We supply thrusters and other modules to builders of small underwater vehicles, unmanned boats and powered boards, who fit them into their own machines. We need a sealed, ducted electric thruster that several of them can adopt without changing their hulls.

1. Static thrust of 147 N (15 kgf) ahead, in the water. It must also run astern.
2. Supply of 48 V DC, with no more than 750 W drawn. It runs from the customers' reversible, sensorless three-phase driver, which sits in the dry hull. The driver holds 15 A a phase and allows 30 A for 10 s.
3. Work at 350 m depth in salt water that carries silt. IP68.
4. It is held only by the existing split clamp, 65.5 mm bore and 40 mm wide, round its body.
5. A fixed lead, 1.5 m long, with three 16 AWG cores in an 8 mm jacket, to suit the existing hull gland. Behind the thruster the lead must turn off square to the thrust line.
6. No more than 145 mm in diameter, lead aside, and 225 mm long, with the lead's bend included.
7. No more than 1,260 g in air without the lead. Customers have set their ballast to this.
8. A sideways load of 200 N at the middle of the duct's length, as when the vehicle touches a dock. Nothing may stay bent, and the blades may not touch.
9. Whatever silt wears out must be replaceable at a customer's bench with hand tools, without exposing the electrical parts.
10. 400 units a year. We aim to buy at 550 euros each, with no more than 5,000 euros of tooling in total.

Processes and suppliers are open.

## Design

## What 350 m and 15 kgf ask for

Sea water at 350 m presses with 1,025 × 9.81 × 350 = 3.5 MPa. On a 61 mm body joint that is 10 kN, and on a 10 mm shaft 276 N inward, the same way as ahead thrust.

A duct with a 116.8 mm outlet needs 147 N × 3.66 m/s / 2 = 269 W of ideal power. An open 106 mm propeller would need about 420 W. I allow 1.9 N m at 2,800 rpm, which is 557 W at the shaft, so the propeller must reach 269/557 = 48% of the ideal. Everything that turns is sized for a 3.2 N m peak.

## Choices that shape the layout

| Question | Chosen | Alternative | Why it loses |
|---|---|---|---|
| Keeping water from the motor | dry pod with shaft seals | flooded motor | not IP68, and silt enters a 0.5 mm magnet gap |
| | | oil-filled pod | needs a compensator and refilling, while a dry wall carries 3.5 MPa easily |
| Drive | direct | small motor and gearbox | more parts and cost; a direct motor fits the 65.5 mm clamp |
| Duct size | 129.3 mm | the full 145 mm | saves 29 W of ideal power, adds about 40 g |
| Duct support | four thin rods | vanes in one piece with the duct | needs a mould or long milling |
| Lead exit | 45° through the cap's corner | straight back | about 240 mm long with its bend, against 225 |

## A pod that the sea pushes shut

From the rear, the pod is an end cap, a bearing plate whose rim shows as a 7 mm ring, the motor housing and the nose. Each joint is a spigot with two O-rings, squeezed about 20%. Pressure drives the pieces together on metal shoulders, so threads and screws are spared that force. The smallest shoulder contact, between plate and housing, is about 250 mm²: 10.3 kN gives 41 MPa.

The housing's thinnest ring lies under an O-ring groove: 58.6 mm outside, 56.04 inside. Its hoop stress is 2 × 3.5 × 29.3² / (29.3² − 28.02²) = 82 MPa, against about 275 MPa yield for 6061-T6.

The cap is screwed on from inside the motor space by four M3 × 25 screws. A cap with its own thread would twist the lead's cores.

## Motor: heat goes straight to the water

The rotor runs inside, so the 56 × 38 mm stator can be bonded to the wet wall. At 1.9 N m the gap shear is 1.9 / (2π × 0.01825² × 0.038) = 24 kPa. Each phase carries 14.6 A in 0.77 mm² of copper, or 19 A/mm². Only water cooling allows that. A conductive filling carries the end windings' heat to the wall.

Losses of about 170 W bring the input to about 730 W, an estimate to be tested. Peak torque takes 14.6 × 3.2/1.9 = 24.6 A, inside the driver's 30 A.

## Thrust path and shaft

Ahead thrust passes from the hub through a washer and the seal sleeve to the shaft's collar, then to a 6000 bearing and a shoulder in the nose. The bearing sees 147 + 276 = 423 N. With an equivalent load of 0.53 kN and a 4.6 kN rating, its life is about (4.6/0.53)³ × 10⁶ / (60 × 2,800) = 3,900 h. A circlip takes astern thrust. The rear 607 bearing floats against a wave washer.

A 3 mm cross pin drives the propeller both ways: 3.2 N m on an 8 mm shaft shears it at 57 MPa. The nut carries no torque.

## Seals that come out alone

Two bought PTFE lip seals, rated for 50 bar, sit in a carrier that forms the nose's tip, with grease between them. With nut, propeller, pin and washer off, a pin spanner unscrews the carrier. The bearing stays in its seat and closes off the rotor and windings. The duct comes off first, by its four screws, because the nut's spanner flats lie about 15 mm inside its outlet.

Seals pressed straight into the nose would have to be dug out beside the polished track. The seals run on hard chrome, because 316 is too soft for silt under a lip.

The chrome is on a sleeve, since a track worn into the shaft itself would mean opening the motor. Inside the seals' 10 mm bore there is room for a wall of about 1 mm on an 8 mm shaft, with an O-ring between them. The nut clamps the sleeve against the shaft's collar. Once the carrier is out, it draws off by hand. At the O-ring's groove the shaft is 6.4 mm thick: 3.2 N m gives 62 MPa of shear, and with the nut's pull about 120 MPa in all, against about 205 MPa yield.

## Duct and rods against the dock

The rods' axes meet on the centre line, 57.6 mm ahead of the duct's middle, so 200 N tips the duct with 11.5 N m. The two rods in line with the load take most of it: 70.4 N at each end, × 35 mm = 2.46 N m at the root. In a 5 mm bar that is 201 MPa, which calls for cold-drawn 316, since annealed bar yields at about 205.

The full bar stands 6 mm deep in the nose and loads that socket to about 100 MPa. If the M4 stud's 3.3 mm relief took the moment, it would see about 700 MPa. Rod bending moves the duct by up to 0.16 mm at the blades, against a 0.75 mm tip gap, of which anodising takes 0.04. The duct's own flexing comes on top. As a plain hoop pinched by the whole 200 N, it gives 0.149 × 200 × 56.8³ / (69,000 × 86) / 2 = 0.46 mm at each side, so 0.62 mm in all. A dent where the dock touches isn't in that sum.

The duct is a 2.5 mm aluminium shell of 165 g. An acetal duct with an 11.5 mm wall would weigh about 430 g, and thinner acetal would flex further toward the blades. If a rod's clamped end puts half its moment into the shell, the metal round it sees about 75 MPa, against about 275 MPa yield.

## Cut from bar, because tooling is capped

At 400 a year a duct mould would use up the tooling allowance. So the duct is turned from tube, and the other made pieces are cut from stock.

| Piece | Material | Process and what it asks |
|---|---|---|
| Duct | aluminium 6061-T6 | turned inside, then outside on a plug, as the thin shell would spring in a chuck; drilled and spot-faced square to the inlet cone; hard anodised |
| Nose, housing, plate, cap, seal carrier | aluminium 6061-T6 | turned, with as many seats as possible in one chucking; holes and pockets milled; hard anodised, with 0.02 mm growth per face in the fits |
| Propeller | aluminium 6061-T6 | milled from both sides, so the blades must not overlap; hard anodised |
| Shaft | stainless 316 | turned, milled, ground |
| Seal sleeve | stainless 316 | turned, chromed outside, ground |
| Rods, nut, washer, lantern ring | stainless 316 | turned; flats milled on the nut |
| Rotor core | steel 11SMnPb30 | turned, drilled, broached; carries magnetic flux |

Stator, magnets, bearings, seals, O-rings, fasteners and the potted penetrator with its lead are bought.

## Lead, assembly and repair

The penetrator seals and anchors the lead. Its three cores end in a plug that reaches a socket on the winding through a window in the bearing plate. Cap, lead and plug are one spare.

1. Bond the stator into the housing and pot it.
2. Push in the bearing plate on its dowel.
3. Connect the plug, push the cap on and screw it from inside.
4. Build shaft, seal sleeve, rotor, bearings and seal cartridge into the nose.
5. Guide the rotor into the stator and screw the nose home by its plain band.
6. Fit rods, washer, pin, propeller, nut and duct.

Unscrewing the nose with its rotor lays the cap's screws open again.

## Check against the brief

1. **Thrust 147 N and running astern:** to be tested. About 160 N ahead is expected.
2. **48 V, 750 W, customers' driver:** to be tested. 14.6 A leaves little below the plug's and driver's 15 A; if more flows, the winding needs more turns.
3. **350 m, silt, IP68:** to be tested. The housing stress is low; seal life in silt is unknown.
4. **Clamp:** met, 65.5 mm across, with a 48.9 mm plain band for the clamp's 40 mm.
5. **Lead:** met for length, cores and jacket. The turn is to be tested: the port gives 45° of it, and the installer bends the rest at 30 mm radius, which is tight for an 8 mm jacket. The lead's maker must confirm that radius, or the bend must widen into the 22 mm of length to spare.
6. **Envelope:** met, 129.3 mm of 145 and, with the lead's bend, about 203 mm of 225.
7. **Mass 1,260 g:** missed. Duct 165, body 388, stator 342, rotor group 307 and small parts 109 give about 1,310 g. Before release, the 51 g too many must come off the nose, the cap and the rotor core; how much each can spare has to be worked out.
8. **200 N at mid-duct:** to be tested. The cold-drawn rods should spring back from 201 MPa, but rods and shell together may take up 0.62 mm of the 0.71 mm tip gap, before any dent. Dent, bearing play and run-out have to be added up before release; if they pass the last 0.09 mm, the shell must be stiffer or the gap wider. The same load at the outlet lip would give about 316 MPa.
9. **Bench service:** met. Propeller, washer, seals and the sleeve that they run on all come off at the propeller's end, with the motor shut.
10. **Price and tooling:** not costed. Direct drive, bar stock and the turned duct serve it, but quotes for 400 a year must still be set against 550 euros each and 5,000 euros of tooling.

The model printed below doesn't have this saving yet: it still has the nose, cap and rotor core at their full weight.

Two more points stay open. Three cores carry no temperature signal, so the driver must guard the winding, also against long running in air; customers have yet to be asked whether theirs can. There is no anode, so damaged anodising will corrode beside the stainless parts, and a dock can do that damage to the duct. An anode must be added, and its weight counted.

design.py (build123d, millimetres) builds the pieces and their assembly, and ends with product, the parts list, where each made piece names the folder of its shop programs. Its other words: bodies: what moves as one, the first standing still; joins: how the copies of a body hold; joints: a tree, each at 0 in the pose drawn; flexible: thin and springy; cables: drawn only; order: each copy with the way it comes from, and how far; show: about six seconds of the product at work; stands: false if it is held, hung or bolted down; mounted: what a wall, door or bench holds; part_of: the larger machine; in_place: wound, tied or threaded where it sits; carries: the load of its use; yearly: how many are made in a year; spec: the ratings, loads, sizes and flows of such a product; drives: what moves each axis. Part 1 of 2:

FILE: design.py
"""Sealed ducted thruster: 48 V, 750 W, 15 kgf, 350 m. Each round piece has its axis on z, with +z downstream."""
import math

from build123d import *


# Duct
DUCT_L, DUCT_WALL = 66, 2.5  # a shell: 200 N sideways flexes it by less than the tip gap
THROAT_D = 107.5
THROAT_FROM, THROAT_TO = 15, 45  # where the inlet cone and the diffuser meet the throat
INLET_BLEND_R, OUTLET_BLEND_R = 18, 40
DIFFUSER_ANGLE = 12.5
LIP_R = 0.4
DUCT_SINK_D = 7
SCREW_CLEAR_D, DUCT_UNDER_HEAD = 3.4, 2.3  # a shallow spot face in the shell

# Rods: raked, and square to the duct's inlet cone. 200 N sideways on the duct bends them to 200 MPa, so the bar is cold drawn.
ROD_COUNT, ROD_RAKE = 4, 29
ROD_D, ROD_FREE_L, ROD_END_AT = 5, 35, 7.5
ROD_SOCKET_D, ROD_SOCKET_L = 5.07, 6  # 5.03 once anodised, and locking compound fills the rest
ROD_EDGE = 0.1  # nearly the whole end face bears on the duct
STUD_D, STUD_PITCH, STUD_L = 4, 0.5, 5.8
STUD_RELIEF_D, STUD_RELIEF_W = 3.3, 1.3
STUD_TAP, STUD_DRILL = 6.6, 7.4
M3, M3_PITCH = 3, 0.5
ROD_TAP, ROD_DRILL = 7.5, 9
DUCT_SCREW_L, CAP_SCREW_L = 8, 25

# Pod
POD_D = 65.5
NOSE_SEAM_AT = -40  # from the duct's inlet
NOSE_L, NOSE_STRAIGHT, NOSE_R, NOSE_ANGLE = 50.5, 8.5, 48, 43
HOUSING_L, RING_L = 49.5, 7
NOSE_SEAM, RING_SEAM, CAP_SEAM = 0.15, 0.5, 0.3  # chamfers that form the V seams
CAP_STRAIGHT, CAP_CORNER_R, CAP_DOME_R = 0.4, 8, 62
EDGE = 0.3
LEAD_IN = 0.5

# Hard anodising covers every aluminium face that the sea reaches, fits and O-ring seats too, and grows this far out of each.
# Only bearing seats, the stator's seat, dowel holes and threads are masked: all lie behind an O-ring or under locking compound.
COAT_GROWTH = 0.02

# Body joints: a spigot with two O-rings; at the nose a fine thread lies behind them
CORD, GROOVE_W, GROOVE_DEPTH = 1.5, 2, 1.2
GROOVES_AT = (1.6, 4.6)
SPIGOT_PLAY = 0.04 + 4 * COAT_GROWTH
SOCKET_D, SOCKET_L = 61, 8.5
MOUTH_L, MOUTH_RISE = 1.5, 0.5  # lead-in for an O-ring
JOINT_THREAD_D, JOINT_PITCH = 60, 1
SPIGOT_LAND, SPIGOT_L = 8, 14.5
RELIEF_W, SPIGOT_RELIEF, SOCKET_RELIEF = 2, 1.4, 0.4  # a thread relief's width, and how far its diameter is off the thread's

# Inside of the nose, from its seam
NOSE_FLOOR, NOSE_FLOOR_D, NOSE_ROOM_D = 18, 54, 57
NOSE_HOLE_D, NOSE_SHOULDER = 22, 20.5  # the shoulder takes the thrust and the sea's pressure on shaft and carrier, 2.5 kN together
NOSE_FACE = 44.5  # from here the seal carrier's head goes on to the tip
NOSE_POCKET_R, NOSE_POCKET_W, NOSE_POCKET_ARC, NOSE_POCKET_DEPTH = 20, 9, 30, 8.5

# Bearings 6000 and 607 as bore, outside, width and the inner ring's outside
FRONT_BEARING = (10, 26, 8, 15.1)
REAR_BEARING = (7, 19, 6, 10.8)
BALL_SHARE = 0.3  # a ball's radius, of the height between bore and outside
BEARING_PROUD = 1
SEAT_PLAY, JOURNAL_PRESS = 0.01, 0.005  # H7 seats, k5 journals
WAVE_OD, WAVE_ID, WAVE_T, WAVE_HIGH, WAVE_FREE = 18.6, 14.2, 0.2, 1, 1.7  # squeezed from its free height, it preloads the bearings with 25 N
CLIP_T, CLIP_SLOT, CLIP_GROOVE_D, CORE_CLIP_GROOVE_D = 1, 1.1, 9.6, 8.6  # DIN 471, 10 x 1 and 9 x 1
CLIP_LUG, CLIP_BACK, CLIP_HOLE, CLIP_WIDE, CLIP_GAP = 3.3, 1.8, 1.5, 3, 2.4

# Seal cartridge, screwed in from the propeller's side: sea, outer seal, grease chamber, inner seal, motor chamber
OUTER_SEAL_D, OUTER_SEAL_W = 20, 5
INNER_SEAL_D, INNER_SEAL_W = 18, 4
SEAL_PRESS = 0.2  # ISO 6194 allowance on a rubber jacket
LANTERN_AT, LANTERN_W, LANTERN_WALL, LANTERN_ROOM_D = 11, 3, 1, 16
BACKING_D = 10.6
CARRIER_SOCKET_D, CARRIER_THREAD_D = 29, 28
CARRIER_GAP = 0.2  # under its head, so that it always clamps the bearing's outer ring
CARRIER_RIM, CARRIER_RECESS_L = 0.3, 4.5
SPANNER_HOLES, SPANNER_HOLE_D, SPANNER_PCD, SPANNER_FLOOR = 2, 3.2, 27, 1

# Motor: 12 slots, 14 poles, 80 rpm/V
# Each coil has 14 turns of 2 x 0.7 wire, 42% of its half slot. At 1.9 N m that is 24 kPa in the air gap, 19 A/mm2 and 95 W in the hot copper.
STATOR_D, STATOR_BORE, STACK_L = 56, 37, 38
SLOTS, YOKE, TOOTH_W, TOOTH_TIP, SLOT_MOUTH = 12, 2.2, 3.8, 1, 2
SLOT_LINER, COIL_GAP, COIL_HEAD, COIL_CORNER_R = 0.2, 0.6, 4.5, 3
PHASE_RING_T, PHASE_RING_W, LEAD_PITCH = 0.8, 4.5, 3.5
FILLING_L = 6
BOND_LINE = 0.04
POLES, MAGNET_T, MAGNET_ARC, SLEEVE_T = 14, 2.3, 22, 0.2
CORE_D, CORE_ROOM_D, CORE_WEB = 31, 27, 11
CORE_BORE, CORE_PLAY, CORE_EDGE = 9, 0.02, 0.15  # it slides on by hand, against the shaft's shoulder
CORE_LIP_D, CORE_LIP_T = 34, 1
CORE_HOLES, CORE_HOLE_D, CORE_PCD = 6, 6.5, 20
KEY_W, KEY_L, KEYWAY_SHAFT, KEYWAY_HUB = 3, 10, 1.8, 1.4  # DIN 6885 A

# Inside of the housing, from its rear seam
WALL_T, WALL_BORE, HOUSING_BORE = 3.5, 22.4, 53
STATOR_RELIEF_D, STATOR_RELIEF_W = 56.5, 1.3
WALL_SLOT_PLAY = 0.2  # the phase socket stands in this slot, and clocks the stator

# Ring, the rear bearing plate, from its front seam
RING_BACK, RING_BOSS_D, RING_BOSS_TO = 5, 22, 12.5
WINDOW_R, WINDOW_W, WINDOW_ARC = 20, 11, 24
WINDOW_CLOCKS = (90, 180, 270)  # from the cable port; the phase plug passes the middle one
CAP_SCREWS, CAP_PCD = 4, 29
DOWEL_D, DOWEL_PRESS, DOWEL_HOLE_D, PLATE_DOWEL_L, CAP_DOWEL_L = 3, 0.02, 3.1, 10, 20  # each finds its hole before the O-rings grip
CAP_DOWEL_R, CAP_DOWEL_CLOCK = 21, 45

# Cap, from its seam
CAP_SOCKET_D = 55
CAP_ROOM_D, CAP_FLOOR = 50, 3
CAP_TAP, CAP_DRILL, CAP_DOWEL_DEPTH = 10, 11, 9
CAP_WELL_D, CAP_WELL_FLOOR = 18, -10
CAP_POCKET_W, CAP_POCKET_R, CAP_POCKET_FLOOR = 14, 17.8, -6
PORT_CLOCK, PORT_SLANT = -30, 45
PORT_FACE = (19.2, -6.3)  # radius and height of the penetrator's spot face
PORT_SPOT_D, PORT_TAP, PORT_DRILL = 16.5, 14.5, 17.5

# Cable and its potted penetrator
CABLE_D, CABLE_CORE_D, CABLE_BEND_R, CABLE_TAIL = 8, 2.2, 30, 30
CABLE_LAY_R, LEAD_BEND_R = 1.3, 8  # from the cable's axis to a core's; a core's bends under the cap
PORT_THREAD_D, PORT_PITCH, PENETRATOR_THREAD_L, PENETRATOR_BORE = 10, 1.5, 9, 5.5
PENETRATOR_D, PENETRATOR_L, PENETRATOR_FLATS, PENETRATOR_FLATS_L = 16, 16, 14, 7
PENETRATOR_RING_D = 14  # outside of the face groove and its O-ring
CUP_D, CUP_FROM, JACKET_FROM = 11, 2.5, 10  # the cores are bared and solder-blocked between the cup's floor and the jacket's end
BOOT_D, BOOT_TIP_D, BOOT_L = 13, 9.5, 14
PLUG_W, PLUG_T, PLUG_L, PLUG_NOSE, PLUG_R, PLUG_WALL = 12, 5.4, 8, 5, 21.3, 1
PLUG_GRIP = 0.02  # the squeeze of the plug's sprung contacts is drawn on its nose

# Propeller and nut
PROP_D, BLADES = 106, 3
HUB_D, HUB_L, HUB_GAP = 21.5, 34, 0.5
BLADE_AT, BLADE_CLOCK = 18, 65  # mid-chord from the hub's upstream face; angle from the horizontal
BLADE_RAKE = 2
# Blade sections: distance from the axis, half width, half height, thickness. Pitch 123 mm at mid-span.
BLADE_ROWS = [(6, 3.4, 11.2, 3.6), (14, 7.8, 11, 3.3), (23, 12.2, 10.5, 2.9), (33, 15.7, 9.3, 2.5),
              (43, 17.7, 7.5, 2), (49, 18.1, 6.3, 1.7), (54, 18, 5.2, 1.5)]
BLADE_EDGE_R = 0.4
BLADE_ROOT_R = 4  # the radius of a ball mill that reaches the root
NUT_L, NUT_RIM, NUT_OGIVE_R, NUT_TIP_D = 16.5, 3, 24, 0.6
NUT_FLATS, NUT_CLOCK = 19, 95
NUT_THREAD_D, NUT_PITCH, NUT_TAP, NUT_DRILL = 8, 1, 9.5, 11.2
PIN_D, PIN_L, PIN_AT, PIN_HOLE_D = 3, 16, 2.2, 3.02
PIN_SLOT_W, PIN_SLOT_L, PIN_SLOT_DEPTH = 3.1, 18, 4
WASHER_D, WASHER_T, WASHER_BORE = 19, 2.5, 8.1  # its rim runs in the carrier's mouth, and keeps grit from the seal

# Shaft, and the sleeve that the seals run on
SEAL_BORE, TRACK_CHROME = 10, 0.05  # the sleeve has polished hard chrome, 900 HV, Ra 0.2
TRACK_LEAD_ANGLE, TRACK_TIP_D = 25, 9.3  # lead-in for the lips; the flat end inside it is the thrust washer's seat
TRACK_SEAT_D, TRACK_BORE = 8, 8.02  # the sleeve draws off over the propeller's seat and the thread
TRACK_CORD, TRACK_GROOVE_W, TRACK_GROOVE_DEPTH, TRACK_RING_AT = 1, 1.4, 0.8, 4  # the O-ring under it, from its outer end
COLLAR_D, COLLAR_L = 13, 2
WAIST_D = 9.9
PROP_BORE, PROP_PLAY = 8.03, 0.03 + 2 * COAT_GROWTH  # the bore closes to 8 when it is anodised
SHAFT_THREAD_L, SHAFT_RELIEF_D = 8, 6.4

# Sizes that follow from those above
RAKE = math.radians(ROD_RAKE)
ROD_L = ROD_FREE_L + ROD_SOCKET_L
ROD_END_R = THROAT_D / 2 + (THROAT_FROM - ROD_END_AT) * math.tan(RAKE)
INLET_D = THROAT_D + 2 * THROAT_FROM * math.tan(RAKE)
OUTLET_D = THROAT_D + 2 * (DUCT_L - THROAT_TO) * math.tan(math.radians(DIFFUSER_ANGLE))
DUCT_D = INLET_D + 2 * DUCT_WALL / math.cos(RAKE)  # before its lip is rounded
AXIS_HEIGHT = DUCT_D / 2
NOSE_BEND = (POD_D / 2 - NOSE_R * (1 - math.cos(math.radians(NOSE_ANGLE))), NOSE_STRAIGHT + NOSE_R * math.sin(math.radians(NOSE_ANGLE)))
NOSE_TAPER = 2 * math.tan(math.radians(NOSE_ANGLE))
NOSE_FACE_D, NOSE_TIP_D = (2 * NOSE_BEND[0] - (z - NOSE_BEND[1]) * NOSE_TAPER for z in (NOSE_FACE, NOSE_L))
CAP_CORNER_AT = POD_D / 2 - CAP_CORNER_R
CAP_DOME_ANGLE = math.asin(CAP_CORNER_AT / (CAP_DOME_R - CAP_CORNER_R))
CAP_L = CAP_STRAIGHT + CAP_DOME_R - (CAP_DOME_R - CAP_CORNER_R) * math.cos(CAP_DOME_ANGLE)
FRONT_SEAT_D, REAR_SEAT_D = FRONT_BEARING[1] + SEAT_PLAY, REAR_BEARING[1] + SEAT_PLAY
FRONT_JOURNAL_D, REAR_JOURNAL_D = FRONT_BEARING[0] + JOURNAL_PRESS, REAR_BEARING[0] + JOURNAL_PRESS
CORE_SEAT_D, PROP_SEAT_D = CORE_BORE - CORE_PLAY, PROP_BORE - PROP_PLAY
TRACK_D = SEAL_BORE - 2 * TRACK_CHROME
TRACK_TAPER = 2 * math.tan(math.radians(TRACK_LEAD_ANGLE))
REAR_SEAT_L = REAR_BEARING[2] + WAVE_HIGH - BEARING_PROUD
CARRIER_L = NOSE_L - NOSE_SHOULDER - FRONT_BEARING[2]
CARRIER_HEAD = CARRIER_L - (NOSE_L - NOSE_FACE) + CARRIER_GAP
CARRIER_HEAD_D = NOSE_FACE_D - (CARRIER_GAP + CARRIER_RIM) * NOSE_TAPER
WALL_FACE = SOCKET_L + WALL_T
STATOR_SHOULDER = WALL_FACE + FILLING_L
MAGNET_BORE = CORE_D + BOND_LINE
SLEEVE_D = CORE_D + 2 * (MAGNET_T + SLEEVE_T)

# Stations along the axis, from the duct's inlet
RING_SEAM_AT = NOSE_SEAM_AT - HOUSING_L
CAP_SEAM_AT = RING_SEAM_AT - RING_L
STACK_AT = RING_SEAM_AT + STATOR_SHOULDER
FRONT_BEARING_AT = NOSE_SEAM_AT + NOSE_SHOULDER
CARRIER_AT = FRONT_BEARING_AT + FRONT_BEARING[2]
REAR_BEARING_AT = RING_SEAM_AT + RING_BOSS_TO + BEARING_PROUD - REAR_BEARING[2]
HUB_AT = NOSE_SEAM_AT + NOSE_L + HUB_GAP

# Stations on the shaft, from its rear end
SHAFT_CORE_FROM = STACK_AT - CORE_LIP_T - REAR_BEARING_AT
SHAFT_CORE_TO = SHAFT_CORE_FROM + CORE_LIP_T + CORE_WEB
SHAFT_KEY = (SHAFT_CORE_FROM + SHAFT_CORE_TO) / 2
SHAFT_JOURNAL = FRONT_BEARING_AT - REAR_BEARING_AT
SHAFT_WAIST_TO = SHAFT_JOURNAL - CLIP_SLOT - 2
SHAFT_COLLAR = SHAFT_JOURNAL + FRONT_BEARING[2]
SHAFT_TRACK_FROM = SHAFT_COLLAR + COLLAR_L
SHAFT_TRACK_TO = HUB_AT - WASHER_T - REAR_BEARING_AT
SHAFT_RING = SHAFT_TRACK_TO - TRACK_RING_AT
SHAFT_PIN = SHAFT_TRACK_TO + WASHER_T + PIN_AT
SHAFT_THREAD = SHAFT_TRACK_TO + WASHER_T + HUB_L
SHAFT_L = SHAFT_THREAD + SHAFT_THREAD_L

UP = (Align.CENTER, Align.CENTER, Align.MIN)
DOWN = (Align.CENTER, Align.CENTER, Align.MAX)


def section(*corners):
    """Half section of a turned piece, from its corners: (diameter, z) or (diameter, z, chamfer)."""
    with BuildSketch(Plane.XZ) as sketch:
        Polygon(*[(c[0] / 2, c[1]) for c in corners], align=None)
        for d, z, size in (c for c in corners if len(c) == 3):
            chamfer(sketch.vertices().sort_by_distance((d / 2, z, 0))[0], size)
    return sketch.sketch


def band(inner_d, outer_d, z, width):
    """Half section of a plain ring or groove."""
    return section((inner_d, z), (outer_d, z), (outer_d, z + width), (inner_d, z + width))


def gland_groove(bore_d, z):
    """Groove for an O-ring that seals in this bore, squeezed 20%."""
    return band(bore_d - 2 * GROOVE_DEPTH, bore_d, z, GROOVE_W)


def mouth(bore_d, z):
    """Corners of the lead-in at the upstream end of an O-ring's bore, from the inside out."""
    return [(bore_d, z + MOUTH_L), (bore_d + 2 * MOUTH_RISE, z)]


def spigot(bore_d, thread_d, length):
    """Corners of a screwed joint's male half, from its shoulder at z = 0 to its end."""
    d, relief_d, thread_from = bore_d - SPIGOT_PLAY, thread_d - SPIGOT_RELIEF, SPIGOT_LAND + RELIEF_W
    return [(d, 0), (d, SPIGOT_LAND, LEAD_IN), (relief_d, SPIGOT_LAND), (relief_d, thread_from), (thread_d, thread_from), (thread_d, length, 0.7)]


def socket(bore_d, thread_d):
    """Corners of a screwed joint's female half, from its far end to its mouth at z = 0."""
    relief_d = thread_d + SOCKET_RELIEF
    return [(relief_d, SPIGOT_L + RELIEF_W), (relief_d, SPIGOT_L), (thread_d, SPIGOT_L), (thread_d, SOCKET_L), (bore_d, SOCKET_L), *mouth(bore_d, 0)]


def moved(corners, z, way=1):
    """These corners with their z = 0 at z; way -1 turns them to face upstream."""
    return [(d, z + way * along, *size) for d, along, *size in corners]


def kidney(r, arc, width):
    """A curved slot about the axis, with its middle on +x."""
    with BuildSketch() as slot:
        SlotArc(Edge.make_circle(r, start_angle=-arc / 2, end_angle=arc / 2), width)
    return slot.sketch


def polar_place(r, clock, z):
    return Rot(0, 0, clock) * Pos(r, 0, z)


def rod_places(along, origin=0):
    """A place on each rod's axis, this far outside the rod's end, with z pointing outward."""
    seat = Pos(ROD_END_R, 0, ROD_END_AT - origin) * Rot(0, 90 - ROD_RAKE, 0) * Pos(0, 0, along)
    return [Rot(0, 0, k * 360 / ROD_COUNT) * seat for k in range(ROD_COUNT)]


def port_place(along):
    """A place on the cable port's axis, this far outside its spot face, with z pointing outward."""
    return Pos(PORT_FACE[0], 0, PORT_FACE[1]) * Rot(0, 180 - PORT_SLANT, 0) * Pos(0, 0, along)


def circle_places(pcd, count, z):
    """Evenly spaced, from half a step past +x."""
    return [polar_place(pcd / 2, (k + 0.5) * 360 / count, z) for k in range(count)]


def tapped(d, pitch, tap, drill):
    """Half section of a blind tapped hole that runs down from z = 0."""
    core = d - pitch
    return section((0, 0), (d, 0), (d, -tap), (core, -tap), (core, -drill), (0, -drill - 0.18 * core))


def tapped_hole(d, pitch, tap, drill):
    with BuildPart() as hole:
        revolve(tapped(d, pitch, tap, drill), Axis.Z)
    return hole.part


def make_duct():
    """A shell of one thickness, so its outside runs parallel to its inside."""
    flare, outer_r = math.radians(DIFFUSER_ANGLE), THROAT_D / 2 + DUCT_WALL
    with BuildPart() as duct:
        with BuildSketch(Plane.XZ) as foil:
            Polygon((INLET_D / 2, 0), (DUCT_D / 2, 0), (outer_r, THROAT_FROM + DUCT_WALL * math.tan(RAKE / 2)),
                    (outer_r, THROAT_TO - DUCT_WALL * math.tan(flare / 2)), (OUTLET_D / 2 + DUCT_WALL / math.cos(flare), DUCT_L),
                    (OUTLET_D / 2, DUCT_L), (THROAT_D / 2, THROAT_TO), (THROAT_D / 2, THROAT_FROM), align=None)
            corners = foil.vertices().group_by(Axis.Y)
            fillet(corners[1], INLET_BLEND_R)
            fillet(corners[2], INLET_BLEND_R - DUCT_WALL)
            fillet(corners[3], OUTLET_BLEND_R - DUCT_WALL)
            fillet(corners[4], OUTLET_BLEND_R)
            fillet(corners[0] + corners[5], LIP_R)
        revolve(axis=Axis.Z)
        with Locations(*rod_places(DUCT_UNDER_HEAD)):
            Cylinder(DUCT_SINK_D / 2, DUCT_SCREW_L, align=UP, mode=Mode.SUBTRACT)
            Cylinder(SCREW_CLEAR_D / 2, DUCT_SCREW_L, align=DOWN, mode=Mode.SUBTRACT)
    return duct.part


def make_rod():
    with BuildPart() as rod:
        revolve(section((0, -STUD_L), (STUD_D, -STUD_L, LEAD_IN), (STUD_D, -STUD_RELIEF_W), (STUD_RELIEF_D, -STUD_RELIEF_W),
                        (STUD_RELIEF_D, 0), (ROD_D, 0, ROD_EDGE), (ROD_D, ROD_L, ROD_EDGE), (0, ROD_L)), Axis.Z)
        with Locations((0, 0, ROD_L)):
            add(tapped_hole(M3, M3_PITCH, ROD_TAP, ROD_DRILL), mode=Mode.SUBTRACT)
    return rod.part


def blade_section(distance, half_width, half_height, thickness):
    """A flat pressure face, a round back and rounded edges, set at the pitch angle."""
    reach, rise = math.hypot(half_width, half_height) - BLADE_EDGE_R, thickness - 2 * BLADE_EDGE_R
    slope = 2 * math.atan2(rise, reach)
    x, y = reach + BLADE_EDGE_R * math.sin(slope), -BLADE_EDGE_R * math.cos(slope)
    middle = (distance, 0, BLADE_AT + distance * math.tan(math.radians(BLADE_RAKE)))
    with BuildSketch(Plane(middle, x_dir=(0, half_width, half_height), z_dir=(1, 0, 0))) as foil:
        with BuildLine():
            Line((-reach, BLADE_EDGE_R), (reach, BLADE_EDGE_R))
            ThreePointArc((reach, BLADE_EDGE_R), (reach + BLADE_EDGE_R, 0), (x, y))
            ThreePointArc((x, y), (0, BLADE_EDGE_R - thickness), (-x, y))
            ThreePointArc((-x, y), (-reach - BLADE_EDGE_R, 0), (-reach, BLADE_EDGE_R))
        make_face()
    return foil.sketch


def make_propeller():
    with BuildPart() as blade:
        loft([blade_section(*row) for row in BLADE_ROWS])
        Cylinder(PROP_D / 2, HUB_L, align=UP, mode=Mode.INTERSECT)
    with BuildPart() as propeller:
        Cylinder(HUB_D / 2, HUB_L, rotation=(0, 0, 180 / BLADES), align=UP)
        with PolarLocations(0, BLADES):
            add(blade.part)
        roots = [e for e in propeller.edges().filter_by(GeomType.BSPLINE) if abs(math.hypot((e @ 0.5).X, (e @ 0.5).Y) - HUB_D / 2) < 0.01]
        fillet(roots, BLADE_ROOT_R)
        revolve(section((0, 0), (PROP_BORE + 2 * EDGE, 0), (PROP_BORE, EDGE), (PROP_BORE, HUB_L - EDGE), (PROP_BORE + 2 * EDGE, HUB_L), (0, HUB_L)),
                Axis.Z, mode=Mode.SUBTRACT)
        with BuildSketch():
            SlotOverall(PIN_SLOT_L, PIN_SLOT_W)
        extrude(amount=PIN_SLOT_DEPTH, mode=Mode.SUBTRACT)
    return propeller.part


def make_propeller_nut():
    with BuildPart() as nut:
        with BuildSketch(Plane.XZ):
            with BuildLine():
                ogive = RadiusArc((NUT_TIP_D / 2, NUT_L), (HUB_D / 2, NUT_RIM), NUT_OGIVE_R)
                Polyline(ogive @ 1, (HUB_D / 2, EDGE), (HUB_D / 2 - EDGE, 0), (0, 0), (0, NUT_L), ogive @ 0)
            make_face()
        revolve(axis=Axis.Z)
        Box(NUT_FLATS, 2 * HUB_D, NUT_L, align=UP, mode=Mode.INTERSECT)
        with Locations(Rot(180, 0, 0)):
            add(tapped_hole(NUT_THREAD_D, NUT_PITCH, NUT_TAP, NUT_DRILL), mode=Mode.SUBTRACT)
    return nut.part


def make_thrust_washer():
    """It seats on the end of the seal sleeve."""
    with BuildPart() as washer:
        revolve(section((WASHER_BORE, 0), (WASHER_D, 0, EDGE), (WASHER_D, WASHER_T, EDGE), (WASHER_BORE, WASHER_T, EDGE / 2)), Axis.Z)
    return washer.part


def make_seal_sleeve():
    """The nut clamps it between washer and collar. Worn, it draws off at the propeller's end."""
    length = SHAFT_TRACK_TO - SHAFT_TRACK_FROM
    with BuildPart() as sleeve:
        revolve(section((TRACK_BORE, 0, EDGE), (TRACK_D, 0), (TRACK_D, length - (TRACK_D - TRACK_TIP_D) / TRACK_TAPER),
                        (TRACK_TIP_D, length), (TRACK_BORE, length)), Axis.Z)
    return sleeve.part


def make_shaft():
    rear_d, core_d, journal_d, seat_d = REAR_JOURNAL_D, CORE_SEAT_D, FRONT_JOURNAL_D, PROP_SEAT_D
    with BuildPart() as shaft:
        revolve(section((0, 0), (rear_d, 0, LEAD_IN), (rear_d, REAR_BEARING[2]), (core_d, REAR_BEARING[2], EDGE), (core_d, SHAFT_CORE_TO),
                        (WAIST_D, SHAFT_CORE_TO), (WAIST_D, SHAFT_WAIST_TO - LEAD_IN), (journal_d, SHAFT_WAIST_TO), (journal_d, SHAFT_COLLAR),
                        (COLLAR_D, SHAFT_COLLAR), (COLLAR_D, SHAFT_TRACK_FROM, EDGE), (TRACK_SEAT_D, SHAFT_TRACK_FROM),
                        (TRACK_SEAT_D, SHAFT_TRACK_TO), (seat_d, SHAFT_TRACK_TO),
                        (seat_d, SHAFT_THREAD - RELIEF_W), (SHAFT_RELIEF_D, SHAFT_THREAD - RELIEF_W), (SHAFT_RELIEF_D, SHAFT_THREAD),
                        (NUT_THREAD_D, SHAFT_THREAD), (NUT_THREAD_D, SHAFT_L, 0.7), (0, SHAFT_L)), Axis.Z)
        for groove_d, z in ((CLIP_GROOVE_D, SHAFT_JOURNAL), (CORE_CLIP_GROOVE_D, SHAFT_CORE_FROM)):
            revolve(band(groove_d, COLLAR_D, z - CLIP_SLOT, CLIP_SLOT), Axis.Z, mode=Mode.SUBTRACT)
        revolve(band(TRACK_SEAT_D - 2 * TRACK_GROOVE_DEPTH, COLLAR_D, SHAFT_RING - TRACK_GROOVE_W / 2, TRACK_GROOVE_W), Axis.Z, mode=Mode.SUBTRACT)
        with Locations((0, 0, SHAFT_PIN)):
            Cylinder(PIN_HOLE_D / 2, COLLAR_D, rotation=(0, 90, 0), mode=Mode.SUBTRACT)
        with BuildSketch(Plane.YZ.offset(CORE_BORE / 2 - KEYWAY_SHAFT)):
            with Locations((0, SHAFT_KEY)):
                SlotOverall(KEY_L, KEY_W, rotation=90)
        extrude(amount=KEY_W, mode=Mode.SUBTRACT)
    return shaft.part


def make_nose():
    room_from = SPIGOT_L + RELIEF_W
    with BuildPart() as nose:
        with BuildSketch(Plane.XZ):
            with BuildLine():
                shoulder = RadiusArc(NOSE_BEND, (POD_D / 2, NOSE_STRAIGHT), NOSE_R)
                Polyline(shoulder @ 1, (POD_D / 2, NOSE_SEAM), (POD_D / 2 - NOSE_SEAM, 0), (0, 0), (0, NOSE_FACE), (NOSE_FACE_D / 2, NOSE_FACE), shoulder @ 0)
            make_face()
        revolve(axis=Axis.Z)
        revolve(section((0, 0), (0, NOSE_FACE), *moved(socket(CARRIER_SOCKET_D, CARRIER_THREAD_D)[::-1], NOSE_FACE, -1),
                        (FRONT_SEAT_D, NOSE_FACE - room_from, LEAD_IN), (FRONT_SEAT_D, NOSE_SHOULDER), (NOSE_HOLE_D, NOSE_SHOULDER), (NOSE_HOLE_D, NOSE_FLOOR),
                        (NOSE_FLOOR_D, NOSE_FLOOR), (NOSE_ROOM_D, room_from), *socket(SOCKET_D, JOINT_THREAD_D)), Axis.Z, mode=Mode.SUBTRACT)
        with BuildSketch(Plane.XY.offset(NOSE_FLOOR)):
            with PolarLocations(0, ROD_COUNT, 180 / ROD_COUNT):
                add(kidney(NOSE_POCKET_R, NOSE_POCKET_ARC, NOSE_POCKET_W))
        extrude(amount=NOSE_POCKET_DEPTH, mode=Mode.SUBTRACT)
        with Locations(*rod_places(-ROD_L, NOSE_SEAM_AT)):
            Cylinder(ROD_SOCKET_D / 2, 2 * ROD_SOCKET_L, align=UP, mode=Mode.SUBTRACT)
            add(tapped_hole(STUD_D, STUD_PITCH, STUD_TAP, STUD_DRILL), mode=Mode.SUBTRACT)
    return nose.part


def make_seal_carrier():
    """The tip of the nose. With propeller, pin and washer off, a pin spanner takes it out with both seals, and the motor stays shut."""
    inner_seat = LANTERN_AT - INNER_SEAL_W
    with BuildPart() as carrier:
        revolve(section((NOSE_HOLE_D, 0), (NOSE_HOLE_D, CARRIER_RECESS_L), (BACKING_D, CARRIER_RECESS_L), (BACKING_D, inner_seat), (INNER_SEAL_D, inner_seat),
                        (INNER_SEAL_D, LANTERN_AT, EDGE), (OUTER_SEAL_D, LANTERN_AT), (OUTER_SEAL_D, CARRIER_L, LEAD_IN), (NOSE_TIP_D, CARRIER_L),
                        (CARRIER_HEAD_D, CARRIER_HEAD + CARRIER_RIM), (CARRIER_HEAD_D, CARRIER_HEAD),
                        *moved(spigot(CARRIER_SOCKET_D, CARRIER_THREAD_D, CARRIER_HEAD), CARRIER_HEAD, -1)), Axis.Z)
        for z in GROOVES_AT:
            revolve(gland_groove(CARRIER_SOCKET_D, CARRIER_HEAD - z - GROOVE_W), Axis.Z, mode=Mode.SUBTRACT)
        with Locations(*circle_places(SPANNER_PCD, SPANNER_HOLES, CARRIER_HEAD + SPANNER_FLOOR)):
            Cylinder(SPANNER_HOLE_D / 2, CARRIER_L - CARRIER_HEAD, align=UP, mode=Mode.SUBTRACT)
    return carrier.part


def make_lantern_ring():
    """Backs the outer seal against the sea's pressure, and holds the grease."""
    d, web = OUTER_SEAL_D - SPIGOT_PLAY, LANTERN_W - LANTERN_WALL
    with BuildPart() as lantern:
        revolve(section((LANTERN_ROOM_D, 0), (d, 0, EDGE), (d, LANTERN_W), (BACKING_D, LANTERN_W), (BACKING_D, web), (LANTERN_ROOM_D, web)), Axis.Z)
    return lantern.part


def make_motor_housing():
    """Its plain band is the seat for the vehicle's clamp. The screws that hold ring and cap bear on its inner wall."""
    seat_d = STATOR_D + BOND_LINE
    with BuildPart() as housing:
        revolve(section((POD_D, 0, RING_SEAM), (POD_D, HOUSING_L, NOSE_SEAM), *moved(spigot(SOCKET_D, JOINT_THREAD_D, SPIGOT_L), HOUSING_L),
                        (seat_d, HOUSING_L + SPIGOT_L, LEAD_IN), (seat_d, STATOR_SHOULDER), (HOUSING_BORE, STATOR_SHOULDER), (HOUSING_BORE, WALL_FACE),
                        (WALL_BORE, WALL_FACE), (WALL_BORE, SOCKET_L, LEAD_IN), (SOCKET_D, SOCKET_L), *mouth(SOCKET_D, 0)), Axis.Z)
        for z in GROOVES_AT:
            revolve(gland_groove(SOCKET_D, HOUSING_L + z), Axis.Z, mode=Mode.SUBTRACT)
        revolve(band(HOUSING_BORE, STATOR_RELIEF_D, STATOR_SHOULDER, STATOR_RELIEF_W), Axis.Z, mode=Mode.SUBTRACT)
        with BuildSketch(Plane.XY.offset(SOCKET_L)):
            with Locations(*circle_places(CAP_PCD, CAP_SCREWS, 0)):
                Circle(SCREW_CLEAR_D / 2)
            with Locations((CAP_PCD / 2, 0)):
                Circle(DOWEL_HOLE_D / 2)
            with Locations((-PLUG_R, 0)):
                SlotOverall(PLUG_W + WALL_SLOT_PLAY, PLUG_T + WALL_SLOT_PLAY, rotation=90)
        extrude(amount=WALL_T, mode=Mode.SUBTRACT)
    return housing.part


def make_bearing_plate():
    """Its rim is the ring between housing and cap. It goes in straight, and its two dowels clock it and the cap."""
    spigot_d, seat_floor = SOCKET_D - SPIGOT_PLAY, RING_BOSS_TO - REAR_SEAT_L
    with BuildPart() as plate:
        revolve(section((POD_D, -RING_L, CAP_SEAM), (POD_D, 0, RING_SEAM), (spigot_d, 0), (spigot_d, SPIGOT_LAND, LEAD_IN), (RING_BOSS_D, SPIGOT_LAND),
                        (RING_BOSS_D, RING_BOSS_TO, EDGE), (REAR_SEAT_D, RING_BOSS_TO, LEAD_IN), (REAR_SEAT_D, seat_floor), (0, seat_floor), (0, RING_BACK),
                        (CAP_SOCKET_D, RING_BACK), *mouth(CAP_SOCKET_D, -RING_L)), Axis.Z)
        for z in GROOVES_AT:
            revolve(gland_groove(SOCKET_D, z), Axis.Z, mode=Mode.SUBTRACT)
        with BuildSketch(Plane.XY.offset(RING_BACK)):
            with Locations(*[Rot(0, 0, clock) for clock in WINDOW_CLOCKS]):
                add(kidney(WINDOW_R, WINDOW_ARC, WINDOW_W))
            with Locations(*circle_places(CAP_PCD, CAP_SCREWS, 0)):
                Circle(SCREW_CLEAR_D / 2)
            with Locations((CAP_PCD / 2, 0), polar_place(CAP_DOWEL_R, CAP_DOWEL_CLOCK, 0)):
                Circle((DOWEL_D - DOWEL_PRESS) / 2)
        extrude(amount=SPIGOT_LAND - RING_BACK, mode=Mode.SUBTRACT)
    return plate.part


def make_end_cap():
    """Screwed on from inside the motor chamber, so that the cable's cores are never twisted."""
    spigot_d = CAP_SOCKET_D - SPIGOT_PLAY
    blend = (CAP_DOME_R * math.sin(CAP_DOME_ANGLE), CAP_DOME_R * (1 - math.cos(CAP_DOME_ANGLE)) - CAP_L)
    with BuildPart() as cap:
        with BuildSketch(Plane.XZ):
            with BuildLine():
                dome = RadiusArc(blend, (0, -CAP_L), CAP_DOME_R)
                corner = RadiusArc((POD_D / 2, -CAP_STRAIGHT), blend, CAP_CORNER_R)
                Polyline(corner @ 0, (POD_D / 2, -CAP_SEAM), (POD_D / 2 - CAP_SEAM, 0), (0, 0), dome @ 1)
            make_face()
        revolve(axis=Axis.Z)
        revolve(section((0, 0), (spigot_d, 0), (spigot_d, SPIGOT_LAND, LEAD_IN), (CAP_ROOM_D, SPIGOT_LAND, EDGE), (CAP_ROOM_D, CAP_FLOOR), (0, CAP_FLOOR)), Axis.Z)
        for z in GROOVES_AT:
            revolve(gland_groove(CAP_SOCKET_D, z), Axis.Z, mode=Mode.SUBTRACT)
        with Locations((0, 0, CAP_WELL_FLOOR)):
            Cylinder(CAP_WELL_D / 2, CAP_FLOOR - CAP_WELL_FLOOR, align=UP, mode=Mode.SUBTRACT)
        with BuildSketch(Plane.XY.offset(CAP_POCKET_FLOOR)):
            with Locations(*[polar_place(CAP_POCKET_R / 2, clock, 0) for clock in WINDOW_CLOCKS]):  # room for the plug and the cores' slack
                SlotCenterToCenter(CAP_POCKET_R, CAP_POCKET_W)
        extrude(amount=CAP_FLOOR - CAP_POCKET_FLOOR, mode=Mode.SUBTRACT)
        with Locations(*circle_places(CAP_PCD, CAP_SCREWS, CAP_FLOOR)):
            add(tapped_hole(M3, M3_PITCH, CAP_TAP, CAP_DRILL), mode=Mode.SUBTRACT)
        with Locations(polar_place(CAP_DOWEL_R, CAP_DOWEL_CLOCK, CAP_FLOOR)):
            Cylinder(DOWEL_HOLE_D / 2, CAP_DOWEL_DEPTH, align=DOWN, mode=Mode.SUBTRACT)
        with Locations(port_place(0)):
            add(tapped_hole(PORT_THREAD_D, PORT_PITCH, PORT_TAP, PORT_DRILL), mode=Mode.SUBTRACT)
            Cylinder(PORT_SPOT_D / 2, PENETRATOR_L, align=UP, mode=Mode.SUBTRACT)
    return cap.part


def make_rotor_core():
    with BuildPart() as core:
        revolve(section((CORE_BORE, -CORE_LIP_T, CORE_EDGE), (CORE_LIP_D, -CORE_LIP_T), (CORE_LIP_D, 0), (CORE_D, 0), (CORE_D, STACK_L, EDGE),
                        (CORE_ROOM_D, STACK_L, EDGE), (CORE_ROOM_D, CORE_WEB), (CORE_BORE, CORE_WEB, CORE_EDGE)), Axis.Z)
        with Locations(*circle_places(CORE_PCD, CORE_HOLES, -CORE_LIP_T)):
            Cylinder(CORE_HOLE_D / 2, CORE_WEB + CORE_LIP_T, align=UP, mode=Mode.SUBTRACT)
        Box(CORE_BORE / 2 + KEYWAY_HUB, KEY_W, 2 * STACK_L, align=(Align.MIN, Align.CENTER, Align.CENTER), mode=Mode.SUBTRACT)
    return core.part


# Bought pieces


def make_tube(inner_d, outer_d, length):
    with BuildPart() as tube:
        revolve(band(inner_d, outer_d, 0, length), Axis.Z)
    return tube.part


def make_magnet_ring():
    """The motor's fourteen arc magnets, which come bonded into their sleeve."""
    back_d = SLEEVE_D - 2 * SLEEVE_T
    with BuildPart() as magnet:
        revolve(section((MAGNET_BORE, 0, EDGE), (back_d, 0), (back_d, STACK_L), (MAGNET_BORE, STACK_L, EDGE)), Axis.Z, MAGNET_ARC)
    with BuildPart() as ring:
        with PolarLocations(0, POLES):
            add(magnet.part)
        revolve(band(back_d, SLEEVE_D, 0, STACK_L), Axis.Z)
    return ring.part


def make_stator_stack():
    with BuildPart() as stack:
        with BuildSketch():
            Circle(STATOR_D / 2)
            Circle(STATOR_D / 2 - YOKE, mode=Mode.SUBTRACT)
            Circle(STATOR_BORE / 2 + TOOTH_TIP)
            with PolarLocations((STATOR_D + STATOR_BORE) / 4 - 1, SLOTS):
                Rectangle((STATOR_D - STATOR_BORE) / 2, TOOTH_W)
            Circle(STATOR_BORE / 2, mode=Mode.SUBTRACT)
            with PolarLocations(STATOR_BORE / 2, SLOTS, 180 / SLOTS):
                Rectangle(4 * TOOTH_TIP, SLOT_MOUTH, mode=Mode.SUBTRACT)
        extrude(amount=STACK_L)
    return stack.part


def make_stator_winding():
    """Twelve tooth coils on their slot liners, joined by the phase ring, which carries the phase socket."""
    inner_r, outer_r = STATOR_BORE / 2 + TOOTH_TIP + SLOT_LINER, STATOR_D / 2 - YOKE - SLOT_LINER
    with BuildPart() as coil:
        for r in (inner_r, outer_r):
            with BuildSketch(Plane.YZ.offset(r)):
                with Locations((0, STACK_L / 2)):
                    RectangleRounded(2 * r * math.tan(math.pi / SLOTS) - COIL_GAP, STACK_L + 2 * COIL_HEAD, COIL_CORNER_R)
        loft()
        Cylinder(outer_r, 4 * STACK_L, mode=Mode.INTERSECT)
        Box(STATOR_D, TOOTH_W, STACK_L, align=UP, mode=Mode.SUBTRACT)
    with BuildPart() as winding:
        with PolarLocations(0, SLOTS):
            add(coil.part)
        revolve(band(inner_r + outer_r - PHASE_RING_W, inner_r + outer_r + PHASE_RING_W, -COIL_HEAD - PHASE_RING_T, PHASE_RING_T), Axis.Z)
    return winding.part


def make_thermal_filling():
    """Cast round the winding, out to the housing's walls."""
    with BuildPart() as filling:
        revolve(section((STATOR_BORE, -FILLING_L), (HOUSING_BORE, -FILLING_L), (HOUSING_BORE, 0), (STATOR_D, 0), (STATOR_D, STACK_L + FILLING_L),
                        (STATOR_BORE, STACK_L + FILLING_L)), Axis.Z)
        add([make_stator_stack(), make_stator_winding()], mode=Mode.SUBTRACT)
        with BuildSketch(Plane.XY.offset(-FILLING_L)):
            with Locations((-PLUG_R, 0)):
                add(plug_outline())
        extrude(amount=FILLING_L - COIL_HEAD - PHASE_RING_T, mode=Mode.SUBTRACT)
    return filling.part


def make_outer_ring(bore, outside, width, inner_d):
    """With its shields, and its balls as one ring"""
    with BuildPart() as ring:
        revolve(section((inner_d + 0.6, 0), (outside, 0, EDGE), (outside, width, EDGE), (inner_d + 0.6, width)), Axis.Z)
        with Locations((0, 0, width / 2)):
            Torus((bore + outside) / 4, BALL_SHARE * (outside - bore) / 2)
    return ring.part


def make_inner_ring(bore, outside, width, inner_d):
    with BuildPart() as ring:
        revolve(section((bore, 0, EDGE), (inner_d, 0), (inner_d, width), (bore, width, EDGE)), Axis.Z)
        with Locations((0, 0, width / 2)):
            Torus((bore + outside) / 4, BALL_SHARE * (outside - bore) / 2 + SEAT_PLAY, mode=Mode.SUBTRACT)
    return ring.part


def make_lip_seal(outside, width):
    """Its back lies on z = 0; the sprung lip faces the pressure, and is drawn as it lies on the shaft."""
    jacket_d = outside + SEAL_PRESS
    with BuildPart() as seal:
        revolve(section((TRACK_D + 1, 0), (jacket_d, 0, EDGE), (jacket_d, width), (outside - 2, width), (outside - 2, 1.2), (TRACK_D + 3, 1.2),
                        (TRACK_D + 3, width - 0.5), (TRACK_D + 1, width - 0.5), (TRACK_D, width - 1), (TRACK_D, width - 1.5), (TRACK_D + 1, 1.2)), Axis.Z)
    return seal.part


def make_o_ring(bore_d, cord=CORD):
    """The O-ring that seals in this bore."""
    with BuildPart() as ring:
        Torus((bore_d - cord) / 2, cord / 2)
    return ring.part


def make_wave_washer():
    rise = (WAVE_FREE - WAVE_T) / 2
    turns = [math.radians(a) for a in range(0, 360, 10)]
    rims = [Edge.make_spline([(d / 2 * math.cos(a), d / 2 * math.sin(a), rise + rise * math.cos(3 * a)) for a in turns], periodic=True) for d in (WAVE_ID, WAVE_OD)]
    with BuildPart() as washer:
        extrude(Face.make_surface_from_curves(*rims), amount=WAVE_T, dir=(0, 0, 1))
    return washer.part


def make_circlip(groove_d):
    inner, across = groove_d / 2, (CLIP_GAP + CLIP_WIDE) / 2
    down = math.sqrt((inner + CLIP_LUG - CLIP_HOLE) ** 2 - across**2)
    with BuildPart() as clip:
        with BuildSketch():
            with Locations((0, 0.2 * CLIP_BACK)):
                Circle(inner + 0.8 * CLIP_BACK)
            with Locations((-across, -0.6 * inner), (across, -0.6 * inner)):
                Rectangle(CLIP_WIDE, inner + CLIP_LUG, align=(Align.CENTER, Align.MAX))
            Circle(inner + CLIP_LUG, mode=Mode.INTERSECT)
            Circle(inner, mode=Mode.SUBTRACT)
            Rectangle(CLIP_GAP, inner + 2 * CLIP_LUG, align=(Align.CENTER, Align.MAX), mode=Mode.SUBTRACT)
            with Locations((-across, -down), (across, -down)):
                Circle(CLIP_HOLE / 2, mode=Mode.SUBTRACT)
        extrude(amount=CLIP_T)
    return clip.part


def make_key():
    with BuildPart() as key:
        with BuildSketch(Plane.YZ):
            SlotOverall(KEY_L, KEY_W, rotation=90)
        extrude(amount=KEY_W)
    return key.part


def make_pin(d, length):
    """ISO 2338."""
    with BuildPart() as pin:
        revolve(section((0, 0), (d, 0, EDGE), (d, length, EDGE), (0, length)), Axis.Z)
    return pin.part


def make_duct_screw():
    """ISO 7045 M3, with a number 1 cross recess."""
    with BuildPart() as screw:
        revolve(section((0, -DUCT_SCREW_L), (M3, -DUCT_SCREW_L, 0.35), (M3, 0), (5.6, 0), (5.6, 2.4), (0, 2.4)), Axis.Z)
        fillet(screw.edges().sort_by(Axis.Z)[-1], 1.3)
        with BuildSketch(Plane.XY.offset(2.4)):
            Rectangle(3, 0.8)
            Rectangle(0.8, 3)
        extrude(amount=-1.6, mode=Mode.SUBTRACT)
    return screw.part


def make_socket_screw(length):
    """ISO 4762 M3."""
    with BuildPart() as screw:
        revolve(section((0, -length), (M3, -length, 0.35), (M3, 0), (5.5, 0), (5.5, 3, 0.25), (0, 3)), Axis.Z)
        with BuildSketch(Plane.XY.offset(3)):
            RegularPolygon(2.5 / 2, 6, major_radius=False)
        extrude(amount=-1.6, mode=Mode.SUBTRACT)
    return screw.part


def plug_outline():
    with BuildSketch() as outline:
        SlotOverall(PLUG_W, PLUG_T, rotation=90)
    return outline.sketch


def plug_nose(grip=0):
    """One end is round and one cut square, which keys the plug."""
    with BuildSketch() as nose:
        SlotOverall(PLUG_W - 2 * PLUG_WALL + grip, PLUG_T - 2 * PLUG_WALL + grip, rotation=90)
        with Locations((0, PLUG_WALL)):
            Rectangle(PLUG_T, PLUG_W - 2 * PLUG_WALL, mode=Mode.INTERSECT)
    return nose.sketch


def make_phase_socket():
    with BuildPart() as shell:
        extrude(plug_outline(), amount=PLUG_L)
        extrude(plug_nose(), amount=PLUG_NOSE, mode=Mode.SUBTRACT)
    return shell.part


def make_phase_plug():
    with BuildPart() as plug:
        extrude(plug_outline(), amount=-PLUG_L)
        extrude(plug_nose(PLUG_GRIP), amount=PLUG_NOSE)
    return plug.part


def make_penetrator():
    """Its face, with the O-ring's groove, lies on z = 0."""
    with BuildPart() as penetrator:
        revolve(section((PENETRATOR_BORE, -PENETRATOR_THREAD_L, EDGE), (PORT_THREAD_D, -PENETRATOR_THREAD_L, 0.9), (PORT_THREAD_D, GROOVE_DEPTH),
                        (PENETRATOR_RING_D, GROOVE_DEPTH), (PENETRATOR_RING_D, 0), (PENETRATOR_D, 0), (PENETRATOR_D, PENETRATOR_L, LEAD_IN),
                        (CUP_D, PENETRATOR_L), (CUP_D, CUP_FROM), (PENETRATOR_BORE, CUP_FROM)), Axis.Z)
        with BuildSketch(Plane.XY.offset(PENETRATOR_L)):
            Circle(PENETRATOR_D)
            RegularPolygon(PENETRATOR_FLATS / 2, 6, major_radius=False, mode=Mode.SUBTRACT)
        extrude(amount=-PENETRATOR_FLATS_L, mode=Mode.SUBTRACT)
    return penetrator.part


def make_cable_potting():
    """Moulded onto jacket and cores in the penetrator's cup: it seals, anchors and water-blocks the cable, and runs out as its bend relief."""
    tip = PENETRATOR_L + BOOT_L
    with BuildPart() as potting:
        revolve(section((0, CUP_FROM), (CUP_D, CUP_FROM), (CUP_D, PENETRATOR_L), (BOOT_D, PENETRATOR_L), (BOOT_TIP_D, tip), (CABLE_D, tip),
                        (CABLE_D, JACKET_FROM), (0, JACKET_FROM)), Axis.Z)
        with PolarLocations(CABLE_LAY_R, 3):
            Cylinder(CABLE_CORE_D / 2, JACKET_FROM, align=UP, mode=Mode.SUBTRACT)
    return potting.part


def station(x, clock=0):
    """The place of a piece on the thruster's axis, turned by clock from +y toward +z."""
    return Pos(x, 0, AXIS_HEIGHT) * Plane.YZ.location * Rot(0, 0, clock)


def at(place, *point):
    return [round(v, 2) for v in (place * Pos(*point)).position]


def toward(place, *way):
    return [round(v, 4) for v in (place * Pos(*way)).position - place.position]

ON_CAP, ON_PLATE, ON_STATOR = station(CAP_SEAM_AT, PORT_CLOCK), station(RING_SEAM_AT, PORT_CLOCK), station(STACK_AT, PORT_CLOCK)
ON_SHAFT = station(REAR_BEARING_AT, BLADE_CLOCK)
ON_PLUG = ON_STATOR * Pos(-PLUG_R, 0, -COIL_HEAD - PHASE_RING_T - PLUG_L)
ON_PORT = ON_CAP * port_place(0)

if __name__ == "__main__":
    rod, duct_screw, cap_screw = make_rod(), make_duct_screw(), make_socket_screw(CAP_SCREW_L)
    body_o_ring, cap_o_ring, carrier_o_ring = make_o_ring(SOCKET_D), make_o_ring(CAP_SOCKET_D), make_o_ring(CARRIER_SOCKET_D)
    assembly = Compound(children=[
        ON_PLATE * make_motor_housing(),  # Motor housing-1
        station(NOSE_SEAM_AT) * make_nose(),  # Nose-1
        ON_PLATE * make_bearing_plate(),  # Bearing plate-1
        ON_CAP * make_end_cap(),  # End cap-1
        station(0) * make_duct(),  # Duct-1
        *[station(0) * place * rod for place in rod_places(-ROD_L)],  # Rod
        *[station(0) * place * duct_screw for place in rod_places(DUCT_UNDER_HEAD)],  # Duct screw
        *[station(x + z + GROOVE_W / 2) * body_o_ring for x in (NOSE_SEAM_AT, RING_SEAM_AT) for z in GROOVES_AT],  # Body O-ring
        *[station(CAP_SEAM_AT + z + GROOVE_W / 2) * cap_o_ring for z in GROOVES_AT],  # Cap O-ring
        *[ON_PLATE * place * cap_screw for place in circle_places(CAP_PCD, CAP_SCREWS, WALL_FACE)],  # Cap screw
        ON_PLATE * Pos(CAP_PCD / 2, 0, RING_BACK) * make_pin(DOWEL_D, PLATE_DOWEL_L),  # Plate dowel-1
        ON_PLATE * polar_place(CAP_DOWEL_R, CAP_DOWEL_CLOCK, SPIGOT_LAND - CAP_DOWEL_L) * make_pin(DOWEL_D, CAP_DOWEL_L),  # Cap dowel-1
        ON_STATOR * make_stator_stack(),  # Stator stack-1
        ON_STATOR * make_stator_winding(),  # Stator winding-1
        ON_STATOR * make_thermal_filling(),  # Thermal filling-1
        ON_PLUG * make_phase_socket(),  # Phase socket-1
        ON_PLUG * make_phase_plug(),  # Phase plug-1
        ON_PORT * make_penetrator(),  # Penetrator-1
        ON_PORT * make_cable_potting(),  # Cable potting-1
        ON_CAP * port_place(GROOVE_DEPTH / 2) * make_o_ring(PENETRATOR_RING_D),  # Penetrator O-ring-1
        station(CARRIER_AT) * make_seal_carrier(),  # Seal carrier-1
        *[station(CARRIER_AT + CARRIER_HEAD - z - GROOVE_W / 2) * carrier_o_ring for z in GROOVES_AT],  # Carrier O-ring
        station(CARRIER_AT + LANTERN_AT - INNER_SEAL_W) * make_lip_seal(INNER_SEAL_D, INNER_SEAL_W),  # Inner seal-1
        station(CARRIER_AT + LANTERN_AT) * make_lantern_ring(),  # Lantern ring-1
        station(CARRIER_AT + LANTERN_AT) * make_tube(BACKING_D, LANTERN_ROOM_D, LANTERN_W - LANTERN_WALL),  # Seal grease-1
        station(CARRIER_AT + LANTERN_AT + LANTERN_W) * make_lip_seal(OUTER_SEAL_D, OUTER_SEAL_W),  # Outer seal-1
        station(FRONT_BEARING_AT) * make_outer_ring(*FRONT_BEARING),  # Front bearing outer-1
        station(FRONT_BEARING_AT) * make_inner_ring(*FRONT_BEARING),  # Front bearing inner-1
        station(REAR_BEARING_AT) * make_outer_ring(*REAR_BEARING),  # Rear bearing outer-1
        station(REAR_BEARING_AT) * make_inner_ring(*REAR_BEARING),  # Rear bearing inner-1
        station(REAR_BEARING_AT - (WAVE_HIGH + WAVE_FREE) / 2) * make_wave_washer(),  # Wave washer-1
        ON_SHAFT * make_shaft(),  # Shaft-1
        ON_SHAFT * Pos(0, 0, SHAFT_TRACK_FROM) * make_seal_sleeve(),  # Seal sleeve-1
        station(REAR_BEARING_AT + SHAFT_RING) * make_o_ring(TRACK_BORE, TRACK_CORD),  # Sleeve O-ring-1
        station(FRONT_BEARING_AT - CLIP_T) * make_circlip(CLIP_GROOVE_D),  # Circlip-1
        ON_SHAFT * Pos(CORE_BORE / 2 - KEYWAY_SHAFT, 0, SHAFT_KEY) * make_key(),  # Key-1
        station(STACK_AT, BLADE_CLOCK) * make_rotor_core(),  # Rotor core-1
        station(STACK_AT - CORE_LIP_T - CLIP_T) * make_circlip(CORE_CLIP_GROOVE_D),  # Core circlip-1
        station(STACK_AT) * make_magnet_ring(),  # Magnet ring-1
        station(HUB_AT - WASHER_T) * make_thrust_washer(),  # Thrust washer-1
        ON_SHAFT * Pos(-PIN_L / 2, 0, SHAFT_PIN) * Rot(0, 90, 0) * make_pin(PIN_D, PIN_L),  # Drive pin-1
        station(HUB_AT, BLADE_CLOCK) * make_propeller(),  # Propeller-1
        station(HUB_AT + HUB_L, NUT_CLOCK) * make_propeller_nut(),  # Propeller nut-1
    ])


def copies(name, count):
    return [f"{name}-{k + 1}" for k in range(count)]


def thread(male, d, pitch, start, end, place=Location()):
    return {"male": male, "d": d, "pitch": pitch, "from": at(place, 0, 0, start), "to": at(place, 0, 0, end)}


def put(names, way, travel):
    return {"put": names if isinstance(names, list) else [names], "from": way, "travel": travel}


def along_arc(place, r, angle):
    """The place on an arc that runs through this one along z, about a centre at x = r."""
    return place * Pos(r, 0, 0) * Rot(0, angle, 0) * Pos(-r, 0, 0)


def cable_point(place):
    return ["pod", at(place, 0, 0, 0), toward(place, 0, 0, 1)]


def cable_core(k):
    """In an S from the plug through the cap's pocket, closing up from a row to the cable's lay, then through the penetrator into the jacket."""
    plug, port = ON_PLUG * Pos(0, 0, -PLUG_L) * Rot(0, 180, 0), ON_PORT * Pos(0, 0, -PORT_TAP)
    bends = [along_arc(plug, -LEAD_BEND_R, -a) for a in (0, 45, 90, 135)] + [along_arc(port, LEAD_BEND_R, -a) for a in (90, 45, 0)]
    row, lay = Vector(0, k * LEAD_PITCH, 0), polar_place(CABLE_LAY_R, k * 120, 0).position
    return [*[cable_point(place * Pos(row + (lay - row) * n / (len(bends) - 1))) for n, place in enumerate(bends)],
            *[cable_point(ON_PORT * Pos(lay.X, lay.Y, along)) for along in (CUP_FROM, JACKET_FROM)]]


DOWNSTREAM, UPSTREAM, PORT_WAY = [1, 0, 0], [-1, 0, 0], toward(ON_PORT, 0, 0, 1)
ROD_WAYS = [toward(station(0) * place, 0, 0, 1) for place in rod_places(0)]
BOOT_TIP = ON_PORT * Pos(0, 0, PENETRATOR_L + BOOT_L)
CABLE_BEND = along_arc(BOOT_TIP, -CABLE_BEND_R, PORT_SLANT - 90)
ANODISED = {"material": "aluminium 6061-T6", "finish": "black anodised"}
STAINLESS = {"material": "stainless steel 316", "finish": "polished stainless steel"}
NITRILE = {"material": "rubber NBR", "finish": "black rubber"}
SPRING_CLIP = {"material": "spring steel", "finish": "blackened spring steel", "grams": 0.4, "flexible": True}
MOTOR = "frameless brushless motor 56 x 38, 12 slots, 14 poles of N45H, 80 rpm/V, 48 V 750 W, with MR30 socket on its phase ring"
PENETRATOR = "potted subsea penetrator M10 x 1.5 with bend relief, 100 bar, 500 N pull, water-blocked, on 1.5 m of 8 mm TPU lead"

product = {
    "name": "Ducted underwater thruster, 15 kgf, 350 m",
    "yearly": 400,
    "pieces": {
        "Duct": {"folder": "duct", **ANODISED},
        "Rod": {"folder": "rod", **STAINLESS, "threads": [thread(True, STUD_D, STUD_PITCH, -STUD_RELIEF_W, -STUD_L)]},
        "Propeller": {"folder": "propeller", **ANODISED},
        "Propeller nut": {"folder": "propeller_nut", **STAINLESS, "threads": [thread(False, NUT_THREAD_D, NUT_PITCH, 0, NUT_TAP)]},
        "Thrust washer": {"folder": "thrust_washer", **STAINLESS},
        "Seal sleeve": {"folder": "seal_sleeve", **STAINLESS},
        "Shaft": {"folder": "shaft", **STAINLESS, "threads": [thread(True, NUT_THREAD_D, NUT_PITCH, SHAFT_THREAD, SHAFT_L)]},
        "Nose": {"folder": "nose", **ANODISED, "threads": [thread(False, JOINT_THREAD_D, JOINT_PITCH, SOCKET_L, SPIGOT_L),
                 thread(False, CARRIER_THREAD_D, JOINT_PITCH, NOSE_FACE - SOCKET_L, NOSE_FACE - SPIGOT_L),
                 *[thread(False, STUD_D, STUD_PITCH, 0, -STUD_TAP, place) for place in rod_places(-ROD_L, NOSE_SEAM_AT)]]},
        "Seal carrier": {"folder": "seal_carrier", **ANODISED,
                         "threads": [thread(True, CARRIER_THREAD_D, JOINT_PITCH, CARRIER_HEAD - SPIGOT_LAND - RELIEF_W, 0)]},
        "Lantern ring": {"folder": "lantern_ring", **STAINLESS},
        "Motor housing": {"folder": "motor_housing", **ANODISED,
                          "threads": [thread(True, JOINT_THREAD_D, JOINT_PITCH, HOUSING_L + SPIGOT_LAND + RELIEF_W, HOUSING_L + SPIGOT_L)]},
        "Bearing plate": {"folder": "bearing_plate", **ANODISED},
        "End cap": {"folder": "end_cap", **ANODISED},
